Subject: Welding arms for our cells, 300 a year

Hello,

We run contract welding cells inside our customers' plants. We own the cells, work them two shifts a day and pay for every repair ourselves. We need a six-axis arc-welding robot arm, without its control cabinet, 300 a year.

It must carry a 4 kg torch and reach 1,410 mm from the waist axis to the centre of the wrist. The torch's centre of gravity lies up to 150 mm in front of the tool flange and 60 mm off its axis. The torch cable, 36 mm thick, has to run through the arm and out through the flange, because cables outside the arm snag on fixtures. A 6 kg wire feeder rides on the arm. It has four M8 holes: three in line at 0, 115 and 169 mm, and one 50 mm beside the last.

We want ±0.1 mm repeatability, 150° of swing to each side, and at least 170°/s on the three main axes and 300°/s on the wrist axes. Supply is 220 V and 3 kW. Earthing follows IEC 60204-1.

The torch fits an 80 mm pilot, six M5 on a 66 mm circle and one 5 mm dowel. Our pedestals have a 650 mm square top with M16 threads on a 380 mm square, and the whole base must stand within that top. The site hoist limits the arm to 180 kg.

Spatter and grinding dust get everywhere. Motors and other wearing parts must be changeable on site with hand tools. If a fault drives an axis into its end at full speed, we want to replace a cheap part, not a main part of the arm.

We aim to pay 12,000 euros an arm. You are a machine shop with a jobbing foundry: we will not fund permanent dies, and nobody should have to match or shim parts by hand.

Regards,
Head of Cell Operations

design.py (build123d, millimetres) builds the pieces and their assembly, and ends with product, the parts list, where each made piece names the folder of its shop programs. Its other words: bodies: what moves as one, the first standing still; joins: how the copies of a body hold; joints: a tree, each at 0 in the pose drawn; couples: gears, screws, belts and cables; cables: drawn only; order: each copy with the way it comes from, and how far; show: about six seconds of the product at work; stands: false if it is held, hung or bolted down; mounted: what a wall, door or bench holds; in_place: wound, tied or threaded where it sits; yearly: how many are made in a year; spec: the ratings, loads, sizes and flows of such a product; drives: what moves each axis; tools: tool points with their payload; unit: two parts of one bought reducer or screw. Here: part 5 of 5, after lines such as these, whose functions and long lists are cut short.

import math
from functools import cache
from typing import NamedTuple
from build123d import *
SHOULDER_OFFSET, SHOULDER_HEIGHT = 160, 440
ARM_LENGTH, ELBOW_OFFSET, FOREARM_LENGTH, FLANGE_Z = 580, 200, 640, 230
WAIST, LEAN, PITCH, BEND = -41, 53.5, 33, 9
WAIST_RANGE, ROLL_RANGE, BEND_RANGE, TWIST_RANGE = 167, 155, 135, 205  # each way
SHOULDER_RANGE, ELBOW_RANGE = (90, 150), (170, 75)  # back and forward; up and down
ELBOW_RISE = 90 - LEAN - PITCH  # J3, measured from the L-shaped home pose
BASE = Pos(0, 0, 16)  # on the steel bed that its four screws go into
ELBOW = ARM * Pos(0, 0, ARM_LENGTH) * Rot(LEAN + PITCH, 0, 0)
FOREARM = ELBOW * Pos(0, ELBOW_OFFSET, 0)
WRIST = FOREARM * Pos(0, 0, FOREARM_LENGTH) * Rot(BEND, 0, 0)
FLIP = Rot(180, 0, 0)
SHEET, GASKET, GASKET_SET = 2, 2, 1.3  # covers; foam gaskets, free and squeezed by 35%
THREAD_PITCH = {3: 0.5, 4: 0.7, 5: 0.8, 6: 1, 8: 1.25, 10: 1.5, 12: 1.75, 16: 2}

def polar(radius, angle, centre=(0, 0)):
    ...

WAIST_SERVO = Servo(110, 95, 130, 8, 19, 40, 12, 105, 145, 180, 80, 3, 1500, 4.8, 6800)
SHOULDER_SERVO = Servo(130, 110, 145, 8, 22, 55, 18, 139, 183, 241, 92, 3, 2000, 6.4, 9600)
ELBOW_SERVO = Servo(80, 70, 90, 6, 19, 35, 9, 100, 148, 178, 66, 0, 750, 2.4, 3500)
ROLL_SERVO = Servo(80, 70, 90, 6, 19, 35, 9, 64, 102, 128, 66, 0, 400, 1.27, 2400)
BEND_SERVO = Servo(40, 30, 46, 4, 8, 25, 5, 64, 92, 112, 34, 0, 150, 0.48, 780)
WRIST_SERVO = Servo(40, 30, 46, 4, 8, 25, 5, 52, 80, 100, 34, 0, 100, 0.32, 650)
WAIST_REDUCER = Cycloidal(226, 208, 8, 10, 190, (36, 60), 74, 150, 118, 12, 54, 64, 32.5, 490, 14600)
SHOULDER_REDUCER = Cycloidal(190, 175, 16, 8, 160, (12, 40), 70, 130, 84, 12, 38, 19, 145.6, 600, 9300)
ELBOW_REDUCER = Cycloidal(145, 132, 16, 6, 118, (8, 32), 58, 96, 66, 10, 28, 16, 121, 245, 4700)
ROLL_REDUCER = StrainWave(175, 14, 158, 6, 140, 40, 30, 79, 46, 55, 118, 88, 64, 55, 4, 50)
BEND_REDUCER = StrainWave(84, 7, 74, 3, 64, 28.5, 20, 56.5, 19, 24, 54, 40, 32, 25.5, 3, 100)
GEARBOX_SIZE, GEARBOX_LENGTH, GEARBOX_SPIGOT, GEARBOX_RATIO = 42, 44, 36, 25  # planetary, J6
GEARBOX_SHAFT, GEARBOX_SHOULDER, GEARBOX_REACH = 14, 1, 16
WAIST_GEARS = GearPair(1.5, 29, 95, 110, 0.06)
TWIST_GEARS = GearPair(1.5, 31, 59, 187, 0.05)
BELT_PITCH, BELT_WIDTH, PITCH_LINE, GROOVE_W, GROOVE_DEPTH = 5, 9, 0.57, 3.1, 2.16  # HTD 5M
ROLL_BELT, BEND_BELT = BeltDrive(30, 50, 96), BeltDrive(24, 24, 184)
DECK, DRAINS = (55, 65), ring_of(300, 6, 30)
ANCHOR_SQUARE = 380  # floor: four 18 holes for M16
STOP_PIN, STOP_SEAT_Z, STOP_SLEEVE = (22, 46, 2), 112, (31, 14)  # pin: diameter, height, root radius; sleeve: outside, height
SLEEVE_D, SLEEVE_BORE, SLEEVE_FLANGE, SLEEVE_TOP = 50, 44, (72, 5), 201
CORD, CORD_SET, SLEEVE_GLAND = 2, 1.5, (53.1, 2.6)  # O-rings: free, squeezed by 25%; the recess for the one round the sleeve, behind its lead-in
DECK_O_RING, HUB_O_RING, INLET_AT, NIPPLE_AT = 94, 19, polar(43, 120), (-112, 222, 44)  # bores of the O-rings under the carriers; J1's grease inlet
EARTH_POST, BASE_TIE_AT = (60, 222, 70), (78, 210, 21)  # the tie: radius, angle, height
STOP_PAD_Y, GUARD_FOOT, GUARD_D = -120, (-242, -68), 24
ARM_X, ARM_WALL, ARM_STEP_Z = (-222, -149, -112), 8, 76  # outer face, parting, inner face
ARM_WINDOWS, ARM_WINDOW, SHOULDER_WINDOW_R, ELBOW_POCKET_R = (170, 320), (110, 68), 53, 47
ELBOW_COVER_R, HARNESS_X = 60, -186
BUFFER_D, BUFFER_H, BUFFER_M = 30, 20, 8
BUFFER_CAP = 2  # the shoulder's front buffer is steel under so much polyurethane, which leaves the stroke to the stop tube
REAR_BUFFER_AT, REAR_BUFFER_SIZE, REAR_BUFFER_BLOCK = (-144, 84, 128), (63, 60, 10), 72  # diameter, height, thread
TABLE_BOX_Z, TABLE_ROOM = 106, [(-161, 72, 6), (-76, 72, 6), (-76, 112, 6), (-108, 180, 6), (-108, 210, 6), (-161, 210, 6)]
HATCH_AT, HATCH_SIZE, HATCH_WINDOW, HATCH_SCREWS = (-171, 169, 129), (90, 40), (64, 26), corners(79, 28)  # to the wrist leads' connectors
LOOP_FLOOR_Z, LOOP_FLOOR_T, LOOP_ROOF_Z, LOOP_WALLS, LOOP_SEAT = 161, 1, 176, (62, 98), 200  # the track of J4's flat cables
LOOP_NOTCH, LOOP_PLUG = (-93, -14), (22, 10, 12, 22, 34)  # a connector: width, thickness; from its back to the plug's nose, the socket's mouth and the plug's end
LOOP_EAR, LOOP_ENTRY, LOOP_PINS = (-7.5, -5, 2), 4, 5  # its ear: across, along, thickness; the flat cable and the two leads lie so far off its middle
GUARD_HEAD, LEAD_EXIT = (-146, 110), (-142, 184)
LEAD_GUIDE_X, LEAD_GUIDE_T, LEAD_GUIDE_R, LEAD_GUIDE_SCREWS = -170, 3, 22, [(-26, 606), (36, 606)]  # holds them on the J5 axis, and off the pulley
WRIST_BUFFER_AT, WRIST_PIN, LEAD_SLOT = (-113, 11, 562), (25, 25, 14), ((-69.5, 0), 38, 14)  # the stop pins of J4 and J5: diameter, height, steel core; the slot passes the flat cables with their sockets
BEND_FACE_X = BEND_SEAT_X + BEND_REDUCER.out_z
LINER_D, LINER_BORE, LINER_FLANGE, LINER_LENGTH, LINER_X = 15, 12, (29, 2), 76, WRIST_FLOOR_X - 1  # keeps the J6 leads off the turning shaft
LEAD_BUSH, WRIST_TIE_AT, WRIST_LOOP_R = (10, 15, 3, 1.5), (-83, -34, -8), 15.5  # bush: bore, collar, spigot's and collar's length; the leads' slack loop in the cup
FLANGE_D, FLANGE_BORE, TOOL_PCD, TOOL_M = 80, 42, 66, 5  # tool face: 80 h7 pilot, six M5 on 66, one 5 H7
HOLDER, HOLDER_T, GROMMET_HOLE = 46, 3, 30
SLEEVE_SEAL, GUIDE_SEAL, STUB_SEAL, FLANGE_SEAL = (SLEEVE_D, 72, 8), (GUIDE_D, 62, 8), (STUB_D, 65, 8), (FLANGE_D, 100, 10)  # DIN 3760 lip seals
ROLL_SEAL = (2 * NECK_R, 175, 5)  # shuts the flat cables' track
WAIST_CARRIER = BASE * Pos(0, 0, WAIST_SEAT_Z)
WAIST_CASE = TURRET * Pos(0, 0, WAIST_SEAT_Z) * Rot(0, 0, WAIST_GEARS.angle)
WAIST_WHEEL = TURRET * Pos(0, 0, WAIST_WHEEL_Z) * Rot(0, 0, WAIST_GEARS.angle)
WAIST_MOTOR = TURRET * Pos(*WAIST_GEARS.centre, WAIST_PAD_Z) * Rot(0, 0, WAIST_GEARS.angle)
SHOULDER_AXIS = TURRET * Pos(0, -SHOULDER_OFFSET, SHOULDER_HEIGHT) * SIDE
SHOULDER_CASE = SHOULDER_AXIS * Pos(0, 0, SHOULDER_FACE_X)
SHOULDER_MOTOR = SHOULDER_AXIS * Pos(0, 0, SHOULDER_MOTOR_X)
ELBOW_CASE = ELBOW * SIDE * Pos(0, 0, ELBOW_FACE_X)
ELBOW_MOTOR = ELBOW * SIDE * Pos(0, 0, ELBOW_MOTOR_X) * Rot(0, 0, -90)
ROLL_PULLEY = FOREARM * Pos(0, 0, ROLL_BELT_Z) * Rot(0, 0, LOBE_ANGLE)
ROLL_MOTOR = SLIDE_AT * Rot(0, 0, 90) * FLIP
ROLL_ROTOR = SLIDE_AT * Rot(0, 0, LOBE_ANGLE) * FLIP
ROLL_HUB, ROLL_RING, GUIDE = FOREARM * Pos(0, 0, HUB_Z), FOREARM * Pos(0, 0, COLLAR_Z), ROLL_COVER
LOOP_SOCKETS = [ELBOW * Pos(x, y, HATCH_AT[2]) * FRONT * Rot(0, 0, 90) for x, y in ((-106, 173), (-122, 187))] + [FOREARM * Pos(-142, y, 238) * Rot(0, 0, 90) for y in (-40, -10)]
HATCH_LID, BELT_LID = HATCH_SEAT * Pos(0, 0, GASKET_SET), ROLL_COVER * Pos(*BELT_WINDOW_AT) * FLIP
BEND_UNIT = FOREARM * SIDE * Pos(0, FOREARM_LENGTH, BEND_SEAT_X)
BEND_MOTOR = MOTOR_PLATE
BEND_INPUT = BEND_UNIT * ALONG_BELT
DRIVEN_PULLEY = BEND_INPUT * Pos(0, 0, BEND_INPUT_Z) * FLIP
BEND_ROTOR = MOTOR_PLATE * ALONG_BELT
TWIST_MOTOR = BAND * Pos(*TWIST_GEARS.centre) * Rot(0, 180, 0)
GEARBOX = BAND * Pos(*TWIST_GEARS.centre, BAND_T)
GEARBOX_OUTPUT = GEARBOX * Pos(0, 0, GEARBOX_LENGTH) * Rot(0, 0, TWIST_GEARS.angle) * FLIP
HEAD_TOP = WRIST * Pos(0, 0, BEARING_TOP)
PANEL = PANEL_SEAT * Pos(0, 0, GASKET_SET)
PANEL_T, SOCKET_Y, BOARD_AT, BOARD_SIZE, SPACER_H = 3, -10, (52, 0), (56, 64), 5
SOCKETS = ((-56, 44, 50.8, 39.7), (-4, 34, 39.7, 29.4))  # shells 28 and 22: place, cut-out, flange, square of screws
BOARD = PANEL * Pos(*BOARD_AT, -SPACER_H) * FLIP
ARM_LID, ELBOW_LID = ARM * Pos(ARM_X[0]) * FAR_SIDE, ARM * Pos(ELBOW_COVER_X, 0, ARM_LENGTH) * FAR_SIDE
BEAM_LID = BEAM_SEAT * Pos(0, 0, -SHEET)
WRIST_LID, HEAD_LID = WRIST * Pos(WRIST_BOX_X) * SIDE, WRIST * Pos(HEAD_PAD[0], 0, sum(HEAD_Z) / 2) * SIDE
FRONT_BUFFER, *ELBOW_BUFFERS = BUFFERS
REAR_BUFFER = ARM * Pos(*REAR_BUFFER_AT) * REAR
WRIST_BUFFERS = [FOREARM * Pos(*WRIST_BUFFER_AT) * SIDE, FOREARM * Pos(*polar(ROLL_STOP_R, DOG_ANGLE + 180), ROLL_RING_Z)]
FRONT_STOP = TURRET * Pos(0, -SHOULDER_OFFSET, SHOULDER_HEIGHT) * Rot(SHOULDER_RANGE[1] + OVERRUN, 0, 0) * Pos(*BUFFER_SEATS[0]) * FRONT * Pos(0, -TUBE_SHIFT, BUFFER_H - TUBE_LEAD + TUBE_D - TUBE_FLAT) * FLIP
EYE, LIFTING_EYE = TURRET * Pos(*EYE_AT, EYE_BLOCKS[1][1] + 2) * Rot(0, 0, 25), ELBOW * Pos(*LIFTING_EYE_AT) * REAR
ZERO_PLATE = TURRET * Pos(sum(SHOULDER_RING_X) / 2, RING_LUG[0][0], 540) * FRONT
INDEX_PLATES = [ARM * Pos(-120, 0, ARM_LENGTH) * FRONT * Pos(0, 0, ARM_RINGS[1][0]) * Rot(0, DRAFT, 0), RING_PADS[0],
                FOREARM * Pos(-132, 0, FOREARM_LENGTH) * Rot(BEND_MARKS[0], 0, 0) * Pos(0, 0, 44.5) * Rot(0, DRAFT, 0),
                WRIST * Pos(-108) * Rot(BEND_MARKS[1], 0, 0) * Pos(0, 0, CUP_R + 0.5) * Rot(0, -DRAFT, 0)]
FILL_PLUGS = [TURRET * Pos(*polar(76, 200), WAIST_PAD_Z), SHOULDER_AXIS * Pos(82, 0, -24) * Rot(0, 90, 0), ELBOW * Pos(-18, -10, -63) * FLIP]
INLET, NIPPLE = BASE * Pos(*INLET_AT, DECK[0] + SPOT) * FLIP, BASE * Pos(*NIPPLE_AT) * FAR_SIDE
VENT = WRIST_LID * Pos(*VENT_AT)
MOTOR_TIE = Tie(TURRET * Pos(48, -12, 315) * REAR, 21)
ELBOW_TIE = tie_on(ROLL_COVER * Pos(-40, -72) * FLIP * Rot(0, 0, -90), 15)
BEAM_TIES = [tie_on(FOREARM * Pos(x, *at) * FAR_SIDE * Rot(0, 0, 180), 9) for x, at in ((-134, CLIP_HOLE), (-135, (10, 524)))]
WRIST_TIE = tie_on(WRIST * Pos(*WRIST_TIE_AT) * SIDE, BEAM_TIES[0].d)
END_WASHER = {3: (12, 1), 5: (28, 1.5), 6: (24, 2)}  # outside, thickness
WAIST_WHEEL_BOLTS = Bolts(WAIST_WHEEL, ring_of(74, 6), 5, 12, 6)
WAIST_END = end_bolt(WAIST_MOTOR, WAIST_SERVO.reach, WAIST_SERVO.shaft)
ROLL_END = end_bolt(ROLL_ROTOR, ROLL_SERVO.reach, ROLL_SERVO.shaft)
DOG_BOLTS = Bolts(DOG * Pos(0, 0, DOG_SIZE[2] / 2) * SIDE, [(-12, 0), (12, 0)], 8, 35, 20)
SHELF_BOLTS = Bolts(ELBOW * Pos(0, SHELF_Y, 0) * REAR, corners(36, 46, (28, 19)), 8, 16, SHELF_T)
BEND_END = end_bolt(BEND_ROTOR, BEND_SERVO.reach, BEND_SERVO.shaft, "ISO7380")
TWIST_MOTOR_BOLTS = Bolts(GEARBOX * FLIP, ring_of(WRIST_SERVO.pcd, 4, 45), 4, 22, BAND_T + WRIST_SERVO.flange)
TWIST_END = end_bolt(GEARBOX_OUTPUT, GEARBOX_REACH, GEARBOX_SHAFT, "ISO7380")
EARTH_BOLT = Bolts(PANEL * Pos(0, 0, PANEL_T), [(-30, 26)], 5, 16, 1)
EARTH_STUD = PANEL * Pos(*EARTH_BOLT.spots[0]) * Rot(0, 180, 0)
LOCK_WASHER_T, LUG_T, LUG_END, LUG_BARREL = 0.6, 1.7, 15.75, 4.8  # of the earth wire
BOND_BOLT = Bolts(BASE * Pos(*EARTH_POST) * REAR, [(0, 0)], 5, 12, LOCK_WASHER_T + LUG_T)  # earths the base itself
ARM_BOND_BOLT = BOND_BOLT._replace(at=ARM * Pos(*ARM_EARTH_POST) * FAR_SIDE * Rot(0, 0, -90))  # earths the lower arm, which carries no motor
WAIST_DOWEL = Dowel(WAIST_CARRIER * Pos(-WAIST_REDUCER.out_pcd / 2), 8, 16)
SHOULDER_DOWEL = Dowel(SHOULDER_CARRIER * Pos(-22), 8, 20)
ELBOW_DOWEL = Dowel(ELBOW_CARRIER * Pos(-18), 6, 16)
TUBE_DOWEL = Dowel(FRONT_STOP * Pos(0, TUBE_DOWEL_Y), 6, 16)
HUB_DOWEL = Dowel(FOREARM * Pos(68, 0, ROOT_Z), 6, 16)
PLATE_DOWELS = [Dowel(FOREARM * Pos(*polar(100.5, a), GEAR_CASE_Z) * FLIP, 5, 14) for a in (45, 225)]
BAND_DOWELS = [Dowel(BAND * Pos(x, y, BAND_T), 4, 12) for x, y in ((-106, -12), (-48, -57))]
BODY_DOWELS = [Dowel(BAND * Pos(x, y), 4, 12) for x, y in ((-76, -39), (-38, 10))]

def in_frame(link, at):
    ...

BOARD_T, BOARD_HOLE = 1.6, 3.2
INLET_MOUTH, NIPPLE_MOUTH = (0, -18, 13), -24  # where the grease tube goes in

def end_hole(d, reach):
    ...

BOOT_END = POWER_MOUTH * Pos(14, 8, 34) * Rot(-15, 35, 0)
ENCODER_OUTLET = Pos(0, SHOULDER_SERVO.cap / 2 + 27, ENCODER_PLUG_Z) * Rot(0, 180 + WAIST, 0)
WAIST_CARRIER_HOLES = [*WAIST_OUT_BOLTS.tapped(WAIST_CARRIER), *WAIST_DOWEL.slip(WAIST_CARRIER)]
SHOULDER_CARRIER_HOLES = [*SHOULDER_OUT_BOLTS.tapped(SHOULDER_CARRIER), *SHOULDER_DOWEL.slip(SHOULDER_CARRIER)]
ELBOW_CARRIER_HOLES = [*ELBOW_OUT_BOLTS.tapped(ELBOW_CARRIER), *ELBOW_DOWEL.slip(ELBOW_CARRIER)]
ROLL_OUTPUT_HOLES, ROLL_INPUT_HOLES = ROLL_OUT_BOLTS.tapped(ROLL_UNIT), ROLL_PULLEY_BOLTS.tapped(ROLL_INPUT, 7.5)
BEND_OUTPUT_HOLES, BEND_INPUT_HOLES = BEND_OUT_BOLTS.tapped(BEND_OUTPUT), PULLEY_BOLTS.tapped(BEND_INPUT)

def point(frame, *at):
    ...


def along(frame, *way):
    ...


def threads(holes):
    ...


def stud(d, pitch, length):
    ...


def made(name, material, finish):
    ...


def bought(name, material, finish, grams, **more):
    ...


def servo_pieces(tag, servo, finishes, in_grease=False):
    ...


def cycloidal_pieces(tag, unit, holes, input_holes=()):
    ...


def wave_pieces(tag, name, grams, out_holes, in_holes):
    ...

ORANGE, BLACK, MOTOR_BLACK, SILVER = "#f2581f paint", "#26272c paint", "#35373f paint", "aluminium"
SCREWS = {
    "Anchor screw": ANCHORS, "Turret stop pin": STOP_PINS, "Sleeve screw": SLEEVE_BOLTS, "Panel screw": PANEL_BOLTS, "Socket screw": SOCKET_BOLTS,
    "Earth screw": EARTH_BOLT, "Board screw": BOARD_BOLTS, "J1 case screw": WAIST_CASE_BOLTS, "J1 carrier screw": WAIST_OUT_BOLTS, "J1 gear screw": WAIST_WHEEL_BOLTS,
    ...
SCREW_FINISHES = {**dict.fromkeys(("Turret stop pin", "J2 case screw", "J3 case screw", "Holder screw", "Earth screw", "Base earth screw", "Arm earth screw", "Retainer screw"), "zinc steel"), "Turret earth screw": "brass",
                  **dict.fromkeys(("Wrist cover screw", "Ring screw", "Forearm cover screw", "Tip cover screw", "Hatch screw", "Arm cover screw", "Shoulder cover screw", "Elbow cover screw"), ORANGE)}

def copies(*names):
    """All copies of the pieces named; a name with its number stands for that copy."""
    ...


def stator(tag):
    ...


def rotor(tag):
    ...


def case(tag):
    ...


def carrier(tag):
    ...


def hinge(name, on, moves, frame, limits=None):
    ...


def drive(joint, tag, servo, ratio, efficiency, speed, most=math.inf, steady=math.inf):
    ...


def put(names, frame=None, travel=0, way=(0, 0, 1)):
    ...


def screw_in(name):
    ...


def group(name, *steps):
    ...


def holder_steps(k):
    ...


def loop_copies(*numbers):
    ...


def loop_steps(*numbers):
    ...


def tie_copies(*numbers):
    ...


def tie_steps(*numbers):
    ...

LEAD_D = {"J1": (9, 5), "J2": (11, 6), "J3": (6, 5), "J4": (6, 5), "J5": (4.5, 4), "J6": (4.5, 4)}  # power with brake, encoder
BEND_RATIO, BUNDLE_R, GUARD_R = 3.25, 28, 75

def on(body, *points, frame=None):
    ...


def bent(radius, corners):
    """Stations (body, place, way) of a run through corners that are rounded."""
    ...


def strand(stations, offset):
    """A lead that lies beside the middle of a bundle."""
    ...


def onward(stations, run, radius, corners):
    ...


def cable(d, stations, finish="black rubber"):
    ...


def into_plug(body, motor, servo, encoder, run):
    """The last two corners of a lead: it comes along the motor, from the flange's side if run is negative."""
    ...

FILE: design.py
SOCKET_BACK, SLEEVE_MOUTH, ELBOW_GUARD_TOP = PANEL_T - 14, SLEEVE_TOP + 4, TABLE_BOX_Z + 6
SHOULDER_GUARD = bent(GUARD_R, on("turret", (*GUARD_FOOT, 267), (*GUARD_FOOT, 308), (-412, -SHOULDER_OFFSET, SHOULDER_HEIGHT), (ARM_X[0], -SHOULDER_OFFSET, SHOULDER_HEIGHT)))
SHOULDER_GUARD[-1] = ("lower arm", *SHOULDER_GUARD[-1][1:])
ELBOW_GUARD = bent(GUARD_R, on("lower arm", (HARNESS_X, 0, 460), (HARNESS_X, 0, ARM_LENGTH)) + on("elbow", (HARNESS_X, 95, 5.8), (*GUARD_HEAD, 92), (*GUARD_HEAD, ELBOW_GUARD_TOP)))
INTO_ARM = [*bent(BUNDLE_R, on("turret", (-8, -5, SLEEVE_MOUTH), (-8, -5, 238), (-180, -5, 238), (*GUARD_FOOT, 238), (*GUARD_FOOT, 267)))[:-1],
            *onward(SHOULDER_GUARD, HARNESS_X - ARM_X[0], BUNDLE_R, on("lower arm", (HARNESS_X, 0, ARM_WINDOWS[0])))]
ARM_BUNDLE = INTO_ARM + ELBOW_GUARD
FLAT_T, LOOP_TURN = 1.6, 30  # the flat cables are 13 wide
SERVICE_LOOP = ((166, 25), (166, 320), (166, 255))  # radius and angle of its corners under the deck: the panel draws out 190


def round_about(body, centre, radius, angles, z):
    place = lambda a: (FOREARM * Pos(*polar(radius, a, centre), z)).position
    ahead = math.copysign(0.1, angles.step)
    return [(body, place(a), (place(a + ahead) - place(a - ahead)).normalized()) for a in angles]


def flat_cable(encoder):
    """It stands on edge in its track: along the ring's wall, through a turn of ten thicknesses' radius, and back round the hub. As J4 goes from stop to stop, the turn rolls 63 degrees each way."""
    off, r, z = (FLAT_T + 0.1) * (1.5 - encoder), BEND_RATIO * FLAT_T, (LOOP_FLOOR_Z + LOOP_FLOOR_T + LOOP_ROOF_Z) / 2
    inner, outer, side = LOOP_WALLS[0] + off, LOOP_WALLS[1] - off, 1 if encoder else -1
    backs = [on(body, (LOOP_ENTRY, 0, 0), (LOOP_ENTRY, 0, -run), frame=LOOP_SOCKETS[k + encoder]) for body, k, run in (("elbow", 0, 6), ("forearm", 2, 15 - side))]
    under, (_, socket_y, top) = in_frame(FOREARM, Pos(backs[0][1][1])).position.Z, in_frame(FOREARM, Pos(backs[1][1][1])).position
    x, y = LOOP_NOTCH[0] - side, LOOP_NOTCH[1] + 7 * encoder
    start = backs[0] + on("elbow", (x, y, under), (x, y, z), (x, 4, z), frame=FOREARM)
    track = [*round_about("elbow", (0, 0), outer, range(165, LOOP_TURN, -15), z),
             *round_about("elbow", polar((outer + inner) / 2, LOOP_TURN), (outer - inner) / 2, range(LOOP_TURN, LOOP_TURN - 181, -30), z),
             *round_about("forearm", (0, 0), inner, range(LOOP_TURN + 20, 151, 20), z)]
    x, y = LEAD_SLOT[0][0] + side, -6
    rise = on("forearm", (x, 6, z), (x, y, z), (x, y, top), *[(-84, y, top), (-110, socket_y, top)] * (not encoder)) + backs[1][::-1]
    return cable(FLAT_T, bent(r, start) + onward(track, 14, r, rise), "grey rubber")


def loop_pin(k, tag, encoder, run):
    """The last two corners of a wrist lead at the plug of a loop connector."""
    x = LOOP_PINS * (1 if tag == "J5" else -1)
    return on(("elbow", "forearm")[k], (x, 0, LOOP_PLUG[-1] + run), (x, 0, LOOP_PLUG[-1]), frame=LOOP_SOCKETS[2 * k + encoder])


def wrist_lead(tag, encoder):
    """From its connector in the forearm's root to its plug on the motor."""
    d, y = LEAD_D[tag][encoder], 2.2 * (1 if encoder else -1)
    r = BEND_RATIO * d
    if tag == "J5":
        over = on("forearm", ((-122, 42, 293), (-134, 44, 290))[encoder])
        return cable(d, bent(r, loop_pin(1, tag, encoder, 21 - 3 * encoder)[::-1] + over + into_plug("forearm", BEND_MOTOR, BEND_SERVO, encoder, -36 - 35 * encoder)))
    # J6: past two ties, through the guide's bush and straight along the J5 axis, round a slack loop in the cup, and through the wrist's tie. They twist over 350.
    tied = [corner for tie, ends in zip(BEAM_TIES, ((10, -18), (24, -22))) for corner in on("forearm", *[(y, s, 0) for s in ends], frame=tie.at)]
    turn_x, (loop_x, tie_y, tie_z), span = LEAD_GUIDE_X - 1 - WRIST_LOOP_R, in_frame(WRIST, WRIST_TIE.at).position, 2 * WRIST_LOOP_R
    beam = bent(r, loop_pin(1, tag, encoder, 7)[::-1] + tied + on("forearm", (turn_x, y + 6, 596), (turn_x, y, FOREARM_LENGTH), (LEAD_GUIDE_X + 10, y, FOREARM_LENGTH)))
    loop = bent(WRIST_LOOP_R, on("wrist", (BEND_FACE_X, 0, 0), (loop_x, 0, 0), (loop_x, span, 0), (loop_x, span, -span), (loop_x, tie_y, -span), (loop_x, tie_y, tie_z + 4)))
    loop = strand(loop, (WRIST * Pos(0, y, 0)).position - WRIST.position)
    return cable(d, beam + onward(loop, 16, r, into_plug("wrist", TWIST_MOTOR, WRIST_SERVO, encoder, 36.4 - 20.6 * encoder)))

def from_base(d, encoder, pin, way):
    """From a pin of the power or the signal socket, round the loop under the deck and up the sleeve, then on along that way."""
    (x, y, _), (_, angle, height) = way[0][1], BASE_TIE_AT
    socket = PANEL * Pos(SOCKETS[encoder][0] + pin[0], SOCKET_Y + pin[1], SOCKET_BACK)
    near, beside, _ = (Rot(0, 0, -angle) * Pos(x, y)).position * 0.7
    low = height + near
    loop = [(*polar(radius + beside, a), low) for radius, a in SERVICE_LOOP] + [(*polar(beside, angle + 90, polar(SERVICE_LOOP[0][0], angle)), low)]
    floor = on("base", (0, 0, 0), (0, 0, -14), frame=socket) + on("base", (socket.position.X, 200, 33 + pin[1]), (socket.position.X, 150, low), *loop, (x, y, low), (x, y, DECK[0] + 20))
    return bent(BEND_RATIO * d, floor) + way


def arm_earth(d):
    """It lies in the middle of the bundle, and leaves it behind the arm's first tie."""
    lug = on("lower arm", *[(LUG_END + s, 0, LOCK_WASHER_T + LUG_BARREL / 2) for s in (20, 0)], frame=ARM_BOND_BOLT.at)
    return cable(d, from_base(d, False, (0, 0), onward(INTO_ARM, 30, BEND_RATIO * d, lug)), "#9bb52a rubber")


def lead(tag, encoder):
    """From its pin in the socket on the base to its plug on the motor, or to the connector in the elbow."""
    k, d = int(tag[1]) - 1, LEAD_D[tag][encoder]
    r, side = BEND_RATIO * d, 1 if encoder else -1
    if k < 2:
        start = on("turret", ((((-2, 14), (-12, 12)), ((12, -5), (12, 8)))[k][encoder] + (SLEEVE_MOUTH,)))
        x, z = (((4.6, 3.6), (6.8, -3.6)), ((-2.4, -4), (-4.4, 5.2)))[k][encoder]
        way = onward([(*start[0], Vector(0, 0, 1))], 40, r, on("turret", (x, -26, z), (x, 6, z), frame=MOTOR_TIE.at))
    else:
        way = strand(ARM_BUNDLE, Vector(*polar(8, 90 * k + 45 * encoder)))
    if tag == "J1":
        way = onward(way, 94 - 8 * encoder, r, into_plug("turret", WAIST_MOTOR, WAIST_SERVO, encoder, 76 - 44 * encoder))
    elif tag == "J2" and encoder:
        way = onward(way, 20, r, on("turret", (140, -40, 440)) + on("turret", (0, 0, 100), (0, 0, 28), frame=SHOULDER_MOTOR * ENCODER_OUTLET))
    elif tag == "J2":
        way = onward(way, 24, r, on("turret", (130, -20, 430)) + on("turret", (0, 0, 40), (0, 0, 0), frame=SHOULDER_MOTOR * BOOT_END))
    elif tag in ("J3", "J4"):
        _, tied_y, tied_z = in_frame(ELBOW, ELBOW_TIE.at).position
        x, y, z, tied_y = LEAD_EXIT[0] + 4 * side, LEAD_EXIT[1] + 8 * k - 20, tied_z + 6.2 * (k - 2.5), tied_y + 3.1 * side
        motor = [(-10, tied_y, z), (60, 140 + 4 * side, z), (74 - 6 * side, 90, 30)] if tag == "J3" else [(40, tied_y, z), (80, 216 + 4 * side, z - 6), (176, 216 + 4 * side, z - 6)]
        plug = into_plug("elbow", ELBOW_MOTOR, ELBOW_SERVO, encoder, -42 - 42 * encoder) if tag == "J3" else into_plug("elbow", ROLL_MOTOR, ROLL_SERVO, encoder, -61 - 31 * encoder)
        way = onward(way, 22 + k, r, on("elbow", (x, y, 134 + k), (x, y, z), (-90, tied_y, z), *motor) + plug)
    else:
        way = onward(way, HATCH_AT[2] - ELBOW_GUARD_TOP, r, loop_pin(0, tag, encoder, 13))
    return cable(d, from_base(d, encoder, polar(10, 60 * k + 210), way))


def jumper(d, start, end, finish):
    """A wire behind the connector panel."""
    return cable(d, bent(BEND_RATIO * d, on("base", *start, (*start[-1][:2], -28), (*end[:2], -28), end, frame=PANEL)), finish)


CABLES = [
    *[lead(tag, encoder) for tag in LEAD_D for encoder in (False, True)], flat_cable(False), flat_cable(True), *[wrist_lead(tag, encoder) for tag in ("J5", "J6") for encoder in (False, True)],
    cable(GUARD_D, SHOULDER_GUARD, "#cdbb8c paint"), cable(GUARD_D, ELBOW_GUARD, "#cdbb8c paint"),
    jumper(3, [(BOARD_AT[0] - 20, 0, -SPACER_H - BOARD_T)], (SOCKETS[1][0], SOCKET_Y, SOCKET_BACK), "red rubber"),
    jumper(3, [(EARTH_BOLT.spots[0][0] - s, EARTH_BOLT.spots[0][1], -LOCK_WASHER_T - LUG_BARREL / 2) for s in (LUG_END, LUG_END + 22)], (SOCKETS[0][0], SOCKET_Y, SOCKET_BACK), "#9bb52a rubber"),
    cable(3, bent(BEND_RATIO * 3, on("base", *[(s, 0, LOCK_WASHER_T + LUG_BARREL / 2) for s in (LUG_END, 40)], (120, 0, -11), (120, 0, 12), (4, 0, 12), frame=BOND_BOLT.at)
                  + on("base", *[(SOCKETS[0][0], SOCKET_Y, z) for z in (-31, SOCKET_BACK)], frame=PANEL)), "#9bb52a rubber"),
    cable(6, bent(BEND_RATIO * 6, on("base", INLET_MOUTH, frame=INLET) + on("base", (INLET_AT[0], *NIPPLE_AT[1:])) + on("base", (0, 0, NIPPLE_MOUTH), frame=NIPPLE)), "white plastic"),  # J1's grease tube
    arm_earth(3)]
DOWN = (0, 0, -1)
GEARBOX_NAME = f"precision planetary gearbox {GEARBOX_SIZE} mm, {GEARBOX_RATIO} to 1, 20 N m, backlash under 3 arcmin, with key"
BEARING_NAME = "crossed roller bearing 70 x 100 x 13, split outer ring, 27.7 kN"
BUFFER_NAME = f"polyurethane buffer {BUFFER_D} x {BUFFER_H}, 90 Shore A, stud M{BUFFER_M} x 10"
FRONT_BUFFER_NAME = f"stop bolt {BUFFER_D} x {BUFFER_H}, solid steel head with a {BUFFER_CAP} mm polyurethane cap, stud M{BUFFER_M} x 10"
STOP_NAME = "stop pin {} x {} with polyurethane jacket, hexagon socket, stud M8 x 10".format(*WRIST_PIN)
REAR_BUFFER_NAME = "polyurethane buffer {} x {}, 90 Shore A, 630 J at 48 kN, stud M{} x 10".format(*REAR_BUFFER_SIZE)
LOOP_NAME = "keyed, latching power connector pair, 12 poles in separate silos, 600 V 5 A, with cable clamps and mounting ear"
SIGNAL_NAME = "keyed, latching signal connector pair, 14 poles, 30 V 1 A, shielded, metal shells with shield clamps and mounting ear"
SHOULDER_PIECES = servo_pieces("J2", SHOULDER_SERVO, (MOTOR_BLACK,) * 3, in_grease=True)
SHOULDER_NAME = SHOULDER_PIECES["J2 motor frame"]["bought"]

product = {
    "name": "Six-axis hollow-wrist arc-welding robot, 4 kg, 1410 mm",
    "yearly": 300,
    "pieces": {
        # The A356 castings are heat treated to T6 before they are machined, which is not listed as a step
        **made("Base", "ductile iron", ORANGE), **made("Turret", "aluminium A356", ORANGE), **made("Lower arm", "aluminium A356", ORANGE),
        **made("Elbow housing", "aluminium A356", ORANGE), **made("Forearm", "aluminium A356", ORANGE), **made("Wrist body", "aluminium A356", ORANGE),
        **made("Ring head", "aluminium 6061-T6", ORANGE), **made("Adapter plate", "aluminium 6061-T6", "#45464e paint"), **made("J4 motor plate", "aluminium 6061-T6", BLACK),
        **made("Roll hub", "aluminium 6061-T6", ORANGE), **made("Roll ring", "aluminium 6061-T6", ORANGE), **made("Cable sleeve", "steel C45", "bright steel"),
        **made("Guide tube", "aluminium 6061-T6", SILVER), **made("J5 driven pulley", "aluminium 6061-T6", SILVER), **made("J4 driven pulley", "aluminium 6061-T6", SILVER),
        **made("Wrist liner", "aluminium 6061-T6", SILVER), **made("Roll dog", "aluminium 6061-T6", ORANGE), **made("J4 motor slide", "mild steel S235", BLACK),
        **made("Loop floor", "stainless steel 304", "stainless steel"), **made("Shoulder cover", "aluminium 5052-H32", ORANGE),
        **made("J1 pinion", "case-hardening steel 16MnCr5", "grey steel"), **made("J6 pinion", "case-hardening steel 16MnCr5", "grey steel"),
        **made("J1 centre gear", "alloy steel 42CrMo4", "grey steel"), **made("Hollow gear shaft", "alloy steel 42CrMo4", "blackened steel"),
        **made("Flange", "steel C45", "blackened steel"), **made("Bearing retainer", "steel C45", "blackened steel"),
        **made("Arm cover", "aluminium 5052-H32", ORANGE), **made("Elbow cover", "aluminium 5052-H32", ORANGE), **made("Forearm cover", "aluminium 5052-H32", ORANGE),
        **made("Wrist cover", "aluminium 5052-H32", ORANGE), **made("Head cover", "aluminium 5052-H32", ORANGE), **made("Connector panel", "mild steel S235", ORANGE),
        **made("Feeder shelf", "mild steel S235", ORANGE), **made("Line holder", "mild steel S235", ORANGE), **made("J5 motor plate", "mild steel S235", "zinc steel"),
        **made("Zero plate", "stainless steel 304", "stainless steel"), **made("Index plate", "stainless steel 304", "stainless steel"),
        **made("Panel gasket", "foam", "black rubber"), **made("Forearm gasket", "foam", "black rubber"), **made("Tip gasket", "foam", "black rubber"), **made("Hatch gasket", "foam", "black rubber"),  # closed-cell EPDM
        **made("Battery board", "FR4", "green plastic"),
        **made("Base stop pin", "mild steel S235", "zinc steel"), **made("Tip cover", "aluminium 6061-T6", ORANGE), **made("Lead guide", "mild steel S235", "zinc steel"),
        **made("Hatch cover", "aluminium 5052-H32", ORANGE), **made("J4 belt cover", "aluminium 5052-H32", BLACK), **made("J5 pulley rim", "stainless steel 304", "stainless steel"),
        **made("J6 pinion leaf", "alloy steel 42CrMo4", "grey steel"), **made("J6 pinion spring", "spring steel", "bright steel"), **made("Stop tube", "mild steel S235", "zinc steel"),
        **servo_pieces("J1", WAIST_SERVO, (MOTOR_BLACK,) * 3, in_grease=True), **SHOULDER_PIECES,
        "J2 terminal box": bought(SHOULDER_NAME, "aluminium", MOTOR_BLACK, 90), "J2 power plug": bought(SHOULDER_NAME, "aluminium", "#2f3d24 paint", 110), "J2 encoder plug": bought(SHOULDER_NAME, "zinc", "chrome", 50),
        "J2 plug boot": bought(SHOULDER_NAME, "rubber", "black rubber", 10),
        **servo_pieces("J3", ELBOW_SERVO, (SILVER, "#b3aeb0 paint", "black plastic"), in_grease=True), **servo_pieces("J4", ROLL_SERVO, (SILVER, SILVER, "black plastic")),
        **servo_pieces("J5", BEND_SERVO, (SILVER, SILVER, "black plastic")), **servo_pieces("Wrist", WRIST_SERVO, (SILVER, SILVER, "black plastic")),
        **cycloidal_pieces("J1", WAIST_REDUCER, WAIST_CARRIER_HOLES, WAIST_WHEEL_BOLTS.tapped(WAIST_CASE)),
        **cycloidal_pieces("J2", SHOULDER_REDUCER, SHOULDER_CARRIER_HOLES), **cycloidal_pieces("J3", ELBOW_REDUCER, ELBOW_CARRIER_HOLES),
        **wave_pieces("J4", "sealed strain wave reducer with hollow shaft and roller bearing, greased for life, flange 175, bore 46, ratio 50, 137 N m", (5236, 1540, 660), ROLL_OUTPUT_HOLES, ROLL_INPUT_HOLES),
        **wave_pieces("J5", "sealed strain wave reducer with hollow shaft and roller bearing, greased for life, flange 84, bore 19, ratio 100, 39 N m mean", (680, 200, 120), BEND_OUTPUT_HOLES, BEND_INPUT_HOLES),
        "J6 gearbox case": bought(GEARBOX_NAME, "steel", "grey steel", 220, threads=threads(TWIST_MOTOR_BOLTS.tapped(GEARBOX))), "J6 gearbox input": bought(GEARBOX_NAME, "steel", "bright steel", 35),
        "J6 gearbox output": bought(GEARBOX_NAME, "steel", "bright steel", 110, threads=threads(end_hole(GEARBOX_SHAFT, GEARBOX_REACH))), "J6 gearbox key": bought(GEARBOX_NAME, "steel", "bright steel", 2.7),
        "J6 bearing outer ring": bought(BEARING_NAME, "bearing steel", "ground steel", 200), "J6 bearing inner ring": bought(BEARING_NAME, "bearing steel", "ground steel", 150),
        **{f"{tag} belt": bought(f"timing belt round-tooth 5 mm, {BELT_WIDTH} wide, endless, {BELT_PITCH * belt.teeth} long, {belt.teeth} teeth", "rubber", "black rubber", 0.15 * belt.teeth, flexible=True)
           for tag, belt in (("J4", ROLL_BELT), ("J5", BEND_BELT))},
        **{f"{tag} motor pulley": bought(f"timing pulley HTD 5M, {belt.driver} teeth, {BELT_WIDTH} mm belt, bore {servo.shaft}, keyway", "aluminium 6061", SILVER, grams)
           for tag, belt, servo, grams in (("J4", ROLL_BELT, ROLL_SERVO, 68), ("J5", BEND_BELT, BEND_SERVO, 40))},
        **{name: bought("rotary shaft seal {} x {} x {}, type A, nbr".format(*size), "rubber", "black rubber", 0.6 * size[0]) for name, size in (("Sleeve seal", SLEEVE_SEAL), ("Guide seal", GUIDE_SEAL), ("Inner wrist seal", STUB_SEAL), ("Flange seal", FLANGE_SEAL))},
        "Arm buffer stud": bought(BUFFER_NAME, "zinc steel", "blackened steel", 15, threads=stud(BUFFER_M, THREAD_PITCH[BUFFER_M], 10)), "Arm buffer": bought(BUFFER_NAME, "rubber, polyurethane", "black rubber", 15),
        "Wrist buffer stud": bought(STOP_NAME, "steel", "blackened steel", 32, threads=stud(8, 1.25, 10)), "Wrist buffer": bought(STOP_NAME, "rubber, polyurethane", "black rubber", 10),
        "Front buffer stud": bought(FRONT_BUFFER_NAME, "steel", "blackened steel", 81, threads=stud(BUFFER_M, THREAD_PITCH[BUFFER_M], 10)), "Front buffer": bought(FRONT_BUFFER_NAME, "rubber, polyurethane", "black rubber", 5),
        "Rear buffer stud": bought(REAR_BUFFER_NAME, "zinc steel", "blackened steel", 54, threads=stud(REAR_BUFFER_SIZE[2], THREAD_PITCH[REAR_BUFFER_SIZE[2]], 10)),
        "Rear buffer": bought(REAR_BUFFER_NAME, "rubber, polyurethane", "black rubber", 215),
        "Roll seal": bought("thin-section rotary shaft seal {} x {} x {}, nbr".format(*ROLL_SEAL), "rubber", "black rubber", 35),
        "Lead bush": bought(f"push-in cable bush for a {LINER_BORE} mm bore, nylon", "PA6", "black plastic", 0.3),
        "Stop sleeve": bought("polyurethane sleeve {} x {} x {}, 90 Shore A".format(STOP_PIN[0], *STOP_SLEEVE), "rubber, polyurethane", "black rubber", 5),
        "Cover grommet": bought(f"slit rubber grommet for a 30 mm hole, bore 25, {SHEET} mm panel", "rubber", "black rubber", 4),
        "Holder grommet": bought(f"rubber grommet for a 30 mm hole, bore 25, {HOLDER_T} mm panel", "rubber", "black rubber", 4),
        "Sleeve bush": bought(f"push-in cable bush for a {SLEEVE_BORE} mm bore, nylon", "PA6", "black plastic", 4),
        **{name: {"bought": f"ORING {bore}x{CORD}"} for name, bore in (("Deck O-ring", DECK_O_RING), ("Sleeve O-ring", SLEEVE_D), ("Hub O-ring", HUB_O_RING))},
        "Grease elbow": bought("grease line elbow M10x1, 6 mm tube, swivelling, 80 bar", "brass", "nickel", 18, threads=stud(10, 1, 7)),
        "Grease nipple": bought("bulkhead grease nipple M10x1, cone head, for 6 mm tube", "steel", "zinc steel", 12, threads=stud(10, 1, 10)),
        "Wrist vent": bought("sintered breather M5", "brass", "brass", 3, threads=stud(5, 0.8, 4)),
        "Loop socket": bought(LOOP_NAME, "PBT", "white plastic", 6), "Loop plug": bought(LOOP_NAME, "PBT", "white plastic", 5),
        "Loop signal socket": bought(SIGNAL_NAME, "zinc", "nickel", 14), "Loop signal plug": bought(SIGNAL_NAME, "zinc", "nickel", 12),
        **{f"{place} tie": bought("screw-mount harness tie, nylon, strap 4.8 wide and 200 long, eye for M5, 220 N", "pa66", "black plastic", 1.4) for place in ("Base", "Harness", "Elbow", "Beam", "Motor", "Wrist", "Guard")},
        "J2 carrier washer": bought("hardened washer 13 x 20 x 2, ISO 7092, 300 HV", "steel", "blackened steel", 2.8), "J4 slide washer": {"bought": "ISO7089 M5"}, "J5 plate washer": {"bought": "ISO7089 M5"},
        "Eye bolt": bought("lifting eye M8 x 13, forged, 140 kg", "steel", "zinc steel", 48, threads=stud(8, 1.25, 13)),
        "Lifting eye": bought("lifting eye M12 x 20.5, forged, 340 kg", "steel", "zinc steel", 163, threads=stud(12, 1.75, 20.5)),
        **{name: bought("socket screw plug M10x1 with sealing collar", "steel", "zinc steel", 8, threads=stud(10, 1, 8)) for name in ("Fill plug", "Drain plug")},
        **{name: bought("short screw plug M16x1, steel, hexagon socket 8", "steel", "chrome", 16, threads=stud(16, 1, 5)) for name in ("Grease plug", "Sight plug")},
        "Power socket": bought("circular flange socket, shell 28, 37 pins, 500 V 23 A, keyed", "aluminium", "#2f3d24 paint", 130),
        "Signal socket": bought("circular flange socket, shell 22, 55 pins, 60 V 3 A, keyed", "aluminium", "#2f3d24 paint", 80),
        "Board spacer": bought("spacer sleeve 3.2 x 6 x 5, nylon", "PA6", "white plastic", 0.1),
        "Anchor washer": {"bought": "ISO7089 M16"}, "Stop tube washer": {"bought": "ISO7089 M6"}, "Earth washer": {"bought": "ISO7089 M5"}, "Earth nut": {"bought": "ISO4032 M5"},
        "Earth lock washer": bought("toothed lock washer M5, DIN 6797 A", "spring steel", "zinc steel", 0.2), "Earth lug": bought("ring terminal for an earth wire of 4 mm2, M5", "copper", "tin", 1.5),
        **{f"{tag} end washer": bought("shaft end washer {} x {} x {}".format(bolt.m + 0.4, *END_WASHER[bolt.m]), "steel", "zinc steel", 0.0055 * END_WASHER[bolt.m][0] ** 2 * END_WASHER[bolt.m][1]) for tag, bolt in (("J1", WAIST_END), ("J4", ROLL_END), ("J5", BEND_END), ("J6", TWIST_END))},
        **{name: {"bought": f"ISO2338 {pin.d}x{pin.length}"} for name, pin in (("J1 dowel", WAIST_DOWEL), ("J2 dowel", SHOULDER_DOWEL), ("J3 dowel", ELBOW_DOWEL), ("Hub dowel", HUB_DOWEL), ("Head dowel", BAND_DOWELS[0]),
                                                                                   ("Adapter dowel", BODY_DOWELS[0]), ("J4 plate dowel", PLATE_DOWELS[0]), ("Stop tube dowel", TUBE_DOWEL))},
        **{name: {"bought": f"{b.standard} M{b.m}x{b.length}", "finish": SCREW_FINISHES.get(name, "blackened steel")} for name, b in SCREWS.items()},
    },
    "bodies": {
        "base": copies("Base"),
        "turret": case("J1") + stator("J1") + case("J2") + stator("J2") + tie_copies(1, 7) + copies(
            "Turret", "J1 case screw", "J1 motor screw", "Sleeve seal", "Turret stop pin", "Eye bolt", "Zero plate", "Fill plug-1", "Fill plug-2", "Line holder-1", "Holder screw-1", "Holder screw-2", "Holder grommet-1",
            "J2 case screw", "J2 motor screw", "J2 terminal box", "J2 power plug", "J2 plug boot", "J2 encoder plug", "Turret earth screw", "Block screw", "Tab screw-1", "Stop tube", "Stop tube dowel", "Stop tube washer", "Stop tube screw"),
        "lower arm": carrier("J2") + carrier("J3") + tie_copies(2, 3) + copies(
            "Lower arm", "Index plate-1", "J2 dowel", "J3 dowel", "J2 carrier washer", "J2 carrier screw", "J3 carrier screw", "Arm cover", "Arm cover screw", "Elbow cover", "Elbow cover screw", "Arm buffer", "Arm buffer stud", "Cover grommet",
            "Shoulder cover", "Shoulder cover screw", "Drain plug", "Hub O-ring", "Front buffer", "Front buffer stud", "Rear buffer", "Rear buffer stud", "Earth lock washer-3", "Earth lug-3", "Arm earth screw"),
        "elbow": case("J3") + stator("J3") + stator("J4") + tie_copies(4, 9) + loop_copies(0, 1) + copies(
            "Elbow housing", "Index plate-2", "J3 case screw", "J3 motor screw", "Feeder shelf", "Shelf screw", "Fill plug-3", "Sight plug", "J4 reducer housing", "J4 case screw", "J4 motor plate", "J4 plate screw", "J4 motor screw",
            "Guide tube", "Guide screw", "Roll ring", "Ring screw", "Line holder-2", "Holder screw-3", "Holder screw-4", "Holder grommet-2", "Tab screw-2", "Lifting eye",
            "J4 plate dowel", "J4 motor slide", "J4 slide washer", "J4 slide screw", "J4 belt", "Loop floor", "Wrist buffer-2", "Wrist buffer stud-2",
            "J4 belt cover", "Belt cover screw", "Hatch gasket", "Hatch cover", "Hatch screw", "Roll seal"),
        "forearm": stator("J5") + tie_copies(5, 6) + loop_copies(2, 3) + copies(
            "Forearm", "Index plate-3", "Forearm gasket", "J4 reducer output", "Roll hub", "Guide seal", "Hub dowel", "J4 output screw", "Forearm cover", "Forearm cover screw", "Wrist buffer", "Wrist buffer stud", "J5 motor plate", "J5 motor screw",
            "J5 plate washer", "J5 plate screw", "J5 belt", "J5 reducer housing", "J5 case screw", "Roll dog", "Dog screw",
            "Tip gasket", "Tip cover", "Tip cover screw", "Lead guide", "Lead guide screw", "Lead bush-1"),
        "wrist": stator("Wrist") + tie_copies(8) + copies(
            "Wrist body", "Wrist liner", "Index plate-4", "J5 reducer output", "J5 output screw", "Wrist cover", "Wrist cover screw", "Adapter plate", "Adapter screw", "Head dowel", "J6 gearbox case", "J6 motor screw", "Ring head", "Head screw",
            "Head cover", "Head cover screw", "Grease plug", "Inner wrist seal", "J6 bearing outer ring", "Bearing retainer", "Retainer screw", "Flange seal", "Liner screw", "Wrist vent", "Adapter dowel", "Lead bush-2"),
        "flange": copies("Flange", "Hollow gear shaft", "J6 bearing inner ring", "Flange screw"),
        "J1 input": copies("J1 reducer input", "J1 centre gear", "J1 gear screw"),
        "J1 rotor": rotor("J1") + copies("J1 pinion", "J1 end washer", "J1 end screw"),
        "J2 rotor": rotor("J2") + copies("J2 reducer input", "J2 end screw"),
        "J3 rotor": rotor("J3") + copies("J3 reducer input", "J3 end screw"),
        "J4 input": copies("J4 wave generator", "J4 driven pulley", "J4 pulley screw"),
        "J4 rotor": rotor("J4") + copies("J4 motor pulley", "J4 end washer", "J4 end screw"),
        "J5 input": copies("J5 wave generator", "J5 driven pulley", "J5 pulley rim", "J5 pulley screw"),
        "J5 rotor": rotor("J5") + copies("J5 motor pulley", "J5 end washer", "J5 end screw"),
        "J6 pinion": copies("J6 gearbox output", "J6 gearbox key", "J6 pinion", "J6 pinion leaf", "J6 pinion spring", "J6 end washer", "J6 end screw"),
        "J6 rotor": rotor("Wrist") + copies("J6 gearbox input"),
    },
    # Every screw goes in with medium thread locker, which also seals those that open into a gear case. Liquid sealant lies on the faces of the
    # geared motors, the adapter plate, the retainer and the head cover, and on the plugs. Neither is drawn or listed as a join
    "joins": [["Sleeve seal-1", "Turret-1", "press"], ["Guide seal-1", "Roll hub-1", "press"], ["Inner wrist seal-1", "Ring head-1", "press"], ["Flange seal-1", "Bearing retainer-1", "press"],
              ["J1 dowel-1", "Base-1", "press"], ["J2 dowel-1", "Lower arm-1", "press"], ["J3 dowel-1", "Lower arm-1", "press"], ["Hub dowel-1", "Roll hub-1", "press"],
              ["Roll seal-1", "Roll ring-1", "press"], ["Lead bush-1", "Lead guide-1", "press"], ["Lead bush-2", "Wrist liner-1", "press"],
              ["Stop sleeve-1", "Base stop pin-1", "press"], ["Stop tube dowel-1", "Turret-1", "press"], ["Sleeve bush-1", "Cable sleeve-1", "press"], ["J6 pinion-1", "J6 gearbox output-1", "press"],
              *[[f"{pin}-{k}", seat, "press"] for pin, seat in (("J4 plate dowel", "Elbow housing-1"), ("Adapter dowel", "Wrist body-1")) for k in (1, 2)],
              ["Head dowel-1", "Adapter plate-1", "press"], ["Head dowel-2", "Adapter plate-1", "press"], ["Zero plate-1", "Turret-1", "glue"],
              *[[f"Index plate-{k + 1}", f"{link}-1", "glue"] for k, link in enumerate(("Lower arm", "Elbow housing", "Forearm", "Wrist body"))],
              ["Cover grommet-1", "Arm cover-1", "snap"], ["Holder grommet-1", "Line holder-1", "snap"], ["Holder grommet-2", "Line holder-2", "snap"]],

    "joints": [
        hinge("J1", "base", "turret", WAIST_CARRIER, [-WAIST_RANGE - WAIST, WAIST_RANGE - WAIST]),
        hinge("J2", "turret", "lower arm", SHOULDER_CASE, [LEAN - SHOULDER_RANGE[0], LEAN + SHOULDER_RANGE[1]]),
        hinge("J3", "lower arm", "elbow", ELBOW_CASE, [ELBOW_RISE - ELBOW_RANGE[0], ELBOW_RISE + ELBOW_RANGE[1]]),
        hinge("J4", "elbow", "forearm", ROLL_HUB, [-ROLL_RANGE, ROLL_RANGE]),
        hinge("J5", "forearm", "wrist", BEND_UNIT, [-BEND_RANGE - BEND, BEND_RANGE - BEND]),
        hinge("J6", "wrist", "flange", HEAD_TOP, [-TWIST_RANGE, TWIST_RANGE]),
        hinge("J1 input", "turret", "J1 input", WAIST_WHEEL), hinge("J1 rotor", "turret", "J1 rotor", WAIST_MOTOR),
        hinge("J2 rotor", "turret", "J2 rotor", SHOULDER_MOTOR), hinge("J3 rotor", "elbow", "J3 rotor", ELBOW_MOTOR),
        hinge("J4 input", "elbow", "J4 input", ROLL_PULLEY), hinge("J4 rotor", "elbow", "J4 rotor", ROLL_ROTOR * FLIP),
        hinge("J5 input", "forearm", "J5 input", BEND_INPUT), hinge("J5 rotor", "forearm", "J5 rotor", BEND_ROTOR),
        hinge("J6 pinion", "wrist", "J6 pinion", GEARBOX_OUTPUT * FLIP), hinge("J6 rotor", "wrist", "J6 rotor", TWIST_MOTOR * FLIP),
    ],
    "couples": [
        {"follows": "J1 input", "drive": "J1", "ratio": -WAIST_REDUCER.ratio, "between": ["J1 reducer input-1", "J1 reducer carrier-1"], "unit": True},
        {"follows": "J1 rotor", "drive": "J1 input", "ratio": -WAIST_GEARS.wheel / WAIST_GEARS.pinion, "between": ["J1 pinion-1", "J1 centre gear-1"]},
        {"follows": "J2 rotor", "drive": "J2", "ratio": SHOULDER_REDUCER.ratio, "between": ["J2 reducer input-1", "J2 reducer carrier-1"], "unit": True},
        {"follows": "J3 rotor", "drive": "J3", "ratio": -ELBOW_REDUCER.ratio, "between": ["J3 reducer input-1", "J3 reducer carrier-1"], "unit": True},
        {"follows": "J4 input", "drive": "J4", "ratio": -ROLL_REDUCER.ratio, "between": ["J4 wave generator-1", "J4 reducer output-1"], "unit": True},
        {"follows": "J4 rotor", "drive": "J4 input", "between": ["J4 motor pulley-1", "J4 driven pulley-1"], "belt": "J4 belt-1"},
        {"follows": "J5 input", "drive": "J5", "ratio": -BEND_REDUCER.ratio, "between": ["J5 wave generator-1", "J5 reducer output-1"], "unit": True},
        {"follows": "J5 rotor", "drive": "J5 input", "between": ["J5 motor pulley-1", "J5 driven pulley-1"], "belt": "J5 belt-1"},
        {"follows": "J6 pinion", "drive": "J6", "ratio": -TWIST_GEARS.wheel / TWIST_GEARS.pinion, "between": ["J6 pinion-1", "Hollow gear shaft-1"]},
        {"follows": "J6 rotor", "drive": "J6 pinion", "ratio": GEARBOX_RATIO, "between": ["J6 gearbox input-1", "J6 gearbox output-1"], "unit": True},
    ],
    # rated: the motor's continuous torque through its gearing, or the reducer's own rating where that is less; peak: 2.5 times that, or the limit set in the drive.
    "drives": [
        drive("J1", "J1", WAIST_SERVO, WAIST_REDUCER.ratio * WAIST_GEARS.wheel / WAIST_GEARS.pinion, 0.79, 218),
        drive("J2", "J2", SHOULDER_SERVO, SHOULDER_REDUCER.ratio, 0.74, 181, most=1030, steady=SHOULDER_REDUCER.rated),
        drive("J3", "J3", ELBOW_SERVO, ELBOW_REDUCER.ratio, 0.79, 195, most=410),
        drive("J4", "J4", ROLL_SERVO, ROLL_REDUCER.ratio * ROLL_BELT.driven / ROLL_BELT.driver, 0.68, 340),
        drive("J5", "J5", BEND_SERVO, BEND_REDUCER.ratio, 0.68, 360, most=54),
        drive("J6", "Wrist", WRIST_SERVO, GEARBOX_RATIO * TWIST_GEARS.wheel / TWIST_GEARS.pinion, 0.8, 600),
    ],
    "tools": [{"on": "Flange-1", "at": point(WRIST, 0, 0, FLANGE_Z), "payload_kg": 4}],
    # The controller's cabinet supplies three rails through the two sockets on the base, and its two-channel stop circuit cuts the first two:
    #   220 V three-phase from six servo drives, peak 27 A (J1), 33 A (J2), 13 A (J3), 8 A (J4), 3 A (J5, J6): one power lead to each motor;
    #     J1 and J2 take two pins a phase in the socket. Each drive has its own fuse and overload cut-out in the cabinet
    #   24 V, 4 A for the six brakes, each from its drive's brake output: two cores in that motor's power lead
    #   5 V, 1 A for the six absolute encoders, each on its drive's serial input, which also reports the motor's temperature: one shielded signal lead to each motor
    #   3.6 V, 0.3 mA from the battery board keeps the encoders' turn counts: two cores in each signal lead, joined at the signal socket
    #   protective earth: from the power socket to the earth screws of the panel and of the base, and one core in each power lead to its motor's frame,
    #     which earths the link whose bare seat it is bolted to; the lower arm has no motor, and so a wire of 2.5 mm2 from the power socket to a screw of its own;
    #     its covers are screwed to its bare seats
    #   the leads of J5 and J6 cross J4 as two screened flat cables of twelve cores, each a tested set with a socket at both ends:
    #     power, 2 x (3 phases, earth, 2 brake), on the 12-pole connectors; encoders, 2 x (supply, data, battery pairs), on the 14-pole ones, whose shells carry the screen through
    "cables": CABLES,
    # The harness is drawn in link by link as the arm grows, and each tie is closed round it once its eye is screwed down; the leads have no step
    "order": [
        group("J1 reducer", put(case("J1") + carrier("J1") + ["J1 reducer input"]), put("J1 centre gear", BASE, 20), screw_in("J1 gear screw")),
        group("waist", put("Turret"), put("Stop tube dowel", FRONT_STOP, 20), put("Stop tube", FRONT_STOP, 40), put("Stop tube washer", FRONT_STOP, 20), screw_in("Stop tube screw"),
              put("@J1 reducer", BASE, 60, DOWN), screw_in("J1 case screw"), screw_in("Turret stop pin"), put("Sleeve seal", BASE, 15)),
        put("Base"), put("J1 dowel", BASE, 20), put("Deck O-ring", BASE, 10), put("@waist", BASE, 100), screw_in("J1 carrier screw"),
        put("Sleeve O-ring", BASE, 10, DOWN), put("Cable sleeve", BASE, 210, DOWN), screw_in("Sleeve screw"), put("Sleeve bush", BASE, 15), put("Grease elbow", INLET, 12), put("Grease nipple", NIPPLE, 30),
        group("J1 stop", put("Base stop pin"), put("Stop sleeve", BASE, 20)), put("@J1 stop", BASE, 70, (0, 1, 0)), screw_in("Base stop screw"),
        *tie_steps(0), put("Anchor washer", BASE, 30), screw_in("Anchor screw"), *[put(name, BOND_BOLT.at, 50) for name in ("Earth lock washer-2", "Earth lug-2")], screw_in("Base earth screw"),
        group("panel", put("Connector panel"), put(["Power socket", "Signal socket"], PANEL, 25), screw_in("Socket screw"), put("Earth washer", PANEL, 10), screw_in("Earth screw"),
              *[put(name, EARTH_STUD, 15) for name in ("Earth lock washer-1", "Earth lug-1", "Earth nut")],
              put("Board spacer", BOARD, 10), put("Battery board", BOARD, 20), screw_in("Board screw")),
        put("Panel gasket", PANEL, 10), put("@panel", PANEL, 40), screw_in("Panel screw"),
        group("J1 drive", put(stator("J1") + rotor("J1")), put("J1 pinion", BASE, 45, DOWN), put("J1 end washer", BASE, 10, DOWN), screw_in("J1 end screw")),
        *tie_steps(7), screw_in("Turret earth screw"), screw_in("Block screw"),
        put("@J1 drive", BASE, 200), screw_in("J1 motor screw"), put("Fill plug-1", BASE, 15), put("Fill plug-2", FILL_PLUGS[1], 15), put("Eye bolt", BASE, 20), put("Zero plate", ZERO_PLATE, 10), *holder_steps(0), *tie_steps(1),
        put(case("J2") + carrier("J2"), SHOULDER_AXIS, 120, DOWN), screw_in("J2 case screw"),
        group("J2 drive", put(stator("J2") + rotor("J2") + ["J2 terminal box", "J2 power plug", "J2 plug boot", "J2 encoder plug"]), put("J2 reducer input", SHOULDER_AXIS, 60, DOWN), screw_in("J2 end screw")),
        put("@J2 drive", SHOULDER_AXIS, 270), screw_in("J2 motor screw"),
        group("arm", put("Lower arm"), put(["J2 dowel", "J3 dowel", "Hub O-ring"], SHOULDER_AXIS, 20), *[put([f"Arm buffer stud-{k + 1}", f"Arm buffer-{k + 1}"], at, 15) for k, at in enumerate(ELBOW_BUFFERS)],
              put(["Front buffer stud", "Front buffer"], FRONT_BUFFER, 15), put(["Rear buffer stud", "Rear buffer"], REAR_BUFFER, 15)),
        put("@arm", SHOULDER_AXIS, 60, DOWN), put("J2 carrier washer", SHOULDER_AXIS, 10, DOWN), screw_in("J2 carrier screw"), put("Drain plug", SHOULDER_AXIS, 15, DOWN), *tie_steps(2, 3),
        *[put(name, ARM_BOND_BOLT.at, 50) for name in ("Earth lock washer-3", "Earth lug-3")], screw_in("Arm earth screw"),
        group("J3 drive", put(stator("J3") + rotor("J3")), put("J3 reducer input", ELBOW_CASE, 40, DOWN), screw_in("J3 end screw")),
        group("J4 drive", put("J4 motor slide"), put(stator("J4") + rotor("J4"), ROLL_MOTOR, 45), screw_in("J4 motor screw"),
              put("J4 motor pulley", FOREARM, 40), put("J4 end washer", FOREARM, 10), screw_in("J4 end screw")),
        group("elbow", put("Elbow housing"), put("J4 plate dowel", FOREARM, 15, DOWN), put(["J4 reducer housing", "J4 reducer output", "J4 wave generator"], FOREARM, 100), screw_in("J4 case screw"),
              put("J4 driven pulley", FOREARM, 170, DOWN), screw_in("J4 pulley screw"), put("J4 motor plate", FOREARM, 200, DOWN), screw_in("J4 plate screw"),
              put("@J4 drive", FOREARM, 200, DOWN), put("J4 slide washer", FOREARM, 10, DOWN), screw_in("J4 slide screw"),
              {"put": copies("J4 belt"), "in_place": "wound"},  # through the plate's window it is led over both pulleys, with the motor slid in; then it is tensioned and its spans are checked there
              put("J4 belt cover", BELT_LID, 10), screw_in("Belt cover screw"),
              put("Guide tube", FOREARM, 180, DOWN), screw_in("Guide screw"), put("Sight plug", FOREARM, 15), put("Fill plug-3", FILL_PLUGS[2], 15), *tie_steps(4, 9),
              *loop_steps(0, 1), put("Loop floor", FOREARM, 80), put("Lifting eye", LIFTING_EYE, 25),
              put(case("J3") + carrier("J3"), ELBOW_CASE, 120, DOWN), screw_in("J3 case screw"),
              put("@J3 drive", ELBOW_MOTOR, 100), screw_in("J3 motor screw"), put("Feeder shelf", SHELF_BOLTS.at, 10), screw_in("Shelf screw"), *holder_steps(1)),
        put("@elbow", ELBOW_CASE, 100), screw_in("J3 carrier screw"),
        # The flat cables' sockets (22 x 10) are passed up through the slots (38 x 14) of the hub and then of the forearm, as each of these is lowered
        group("hub", put("Roll hub"), put("Guide seal", FOREARM, 15, DOWN), put("Hub dowel", FOREARM, 20)), put("@hub", FOREARM, 80),
        group("ring", put("Roll ring"), put("Roll seal", FOREARM, 25, DOWN)), put("@ring", FOREARM, 80), screw_in("Ring screw"),
        put("Roll dog", DOG_BOLTS.at, 10), screw_in("Dog screw"), put(["Wrist buffer stud-2", "Wrist buffer-2"], FOREARM, 15),
        group("J5 drive", put("J5 motor plate"), put(stator("J5") + rotor("J5"), BEND_MOTOR, 35), screw_in("J5 motor screw")),
        group("forearm", put("Forearm"), put(["J5 reducer housing", "J5 reducer output", "J5 wave generator"], BEND_UNIT, 50), screw_in("J5 case screw"),
              put("J5 driven pulley", DRIVEN_PULLEY, 30), put("J5 pulley rim", DRIVEN_PULLEY, 20), screw_in("J5 pulley screw"), put("@J5 drive", BEND_MOTOR, 150, DOWN), put("J5 plate washer", BEND_MOTOR, 10, DOWN), screw_in("J5 plate screw"),
              put("J5 motor pulley", BEND_MOTOR, 30, DOWN), put("J5 end washer", BEND_MOTOR, 10, DOWN), screw_in("J5 end screw"),
              {"put": copies("J5 belt"), "in_place": "wound"},  # it is passed up the beam and hung on the driven pulley; the motor's pulley goes on lying in it, and the motor is drawn down its slots
              put(["Wrist buffer stud", "Wrist buffer"], WRIST_BUFFERS[0], 15)),
        put("@forearm", FOREARM, 40), screw_in("J4 output screw"), put("Wrist body", BEND_UNIT, 30), screw_in("J5 output screw"), put("Wrist liner", BEND_UNIT, 140), screw_in("Liner screw"),
        put("Lead bush-2", BEND_UNIT, 70), *tie_steps(8), put("Adapter dowel", WRIST, 15), put("Wrist vent", VENT, 10),
        group("J6 drive", put("Adapter plate"), put("Head dowel", WRIST, 15), put(["J6 gearbox case", "J6 gearbox input", "J6 gearbox output", "J6 gearbox key"], WRIST, 20),
              put(stator("Wrist") + rotor("Wrist"), TWIST_MOTOR, 35), screw_in("J6 motor screw"), put("J6 pinion", WRIST, 20),
              put("J6 pinion spring", WRIST, 10), put("J6 pinion leaf", WRIST, 10), put("J6 end washer", WRIST, 10), screw_in("J6 end screw")),
        put("@J6 drive", WRIST, 110), screw_in("Adapter screw"),
        group("retainer", put("Bearing retainer"), put("Flange seal", WRIST, 15)),
        group("head", put("Ring head"), put("Inner wrist seal", WRIST, 50), put("Hollow gear shaft", WRIST, 50), put(["J6 bearing outer ring", "J6 bearing inner ring"], WRIST, 20),
              put("@retainer", WRIST, 20), screw_in("Retainer screw"), put("Flange", WRIST, 25), screw_in("Flange screw"), put("Grease plug", WRIST, 30),
              put("Head cover", HEAD_LID, 10), screw_in("Head cover screw")),
        put("@head", WRIST, 75), {"put": copies("Head screw"), "path": [[v * 21 for v in along(WRIST, *DOWN)], [v * 100 for v in along(WRIST, 1, 0, 0)]]},
        put("Wrist cover", WRIST_LID, 10), screw_in("Wrist cover screw"),
        *loop_steps(2, 3), *tie_steps(5, 6), group("guide", put("Lead guide"), put("Lead bush-1", BEAM_LID, 10, DOWN)), put("@guide", BEAM_LID, 15, DOWN), screw_in("Lead guide screw"),
        put(["Forearm gasket", "Tip gasket"], BEAM_LID, 10, DOWN), put(["Forearm cover", "Tip cover"], BEAM_LID, 10, DOWN), screw_in("Forearm cover screw"), screw_in("Tip cover screw"),
        put("Hatch gasket", HATCH_LID, 10), put("Hatch cover", HATCH_LID, 10), screw_in("Hatch screw"),
        put(["Arm cover", "Shoulder cover"], ARM_LID, 10), screw_in("Arm cover screw"), screw_in("Shoulder cover screw"), put("Elbow cover", ELBOW_LID, 10), screw_in("Elbow cover screw"), put("Cover grommet", ARM_LID, 12),
        *[put(f"Index plate-{k + 1}", at, 10) for k, at in enumerate(INDEX_PLATES)],
    ],
    "show": [
        {"move": {"J1": -15, "J2": 75, "J3": 10, "J5": 45}, "seconds": 1.6},
        {"move": {"J1": 20, "J2": 82, "J3": 2, "J4": 30, "J5": 50, "J6": 100}, "seconds": 1.2, "steady": True},
        {"move": {"J1": 70, "J2": 72, "J3": 16, "J4": -40, "J5": 42, "J6": -120}, "seconds": 1.6, "steady": True},
        {"move": {"J1": 0, "J2": 0, "J3": 0, "J4": 0, "J5": 0, "J6": 0}, "seconds": 1.6},
    ],
    "stands": False,
    "mounted": copies("Base", "Anchor screw"),
    "spec": {"grams": 150000, "volts": 220, "watts": 3000, "mates": [["Flange-1", f"PCD {TOOL_PCD}"], ["Base-1", f"holes {ANCHOR_SQUARE}"]]},
}
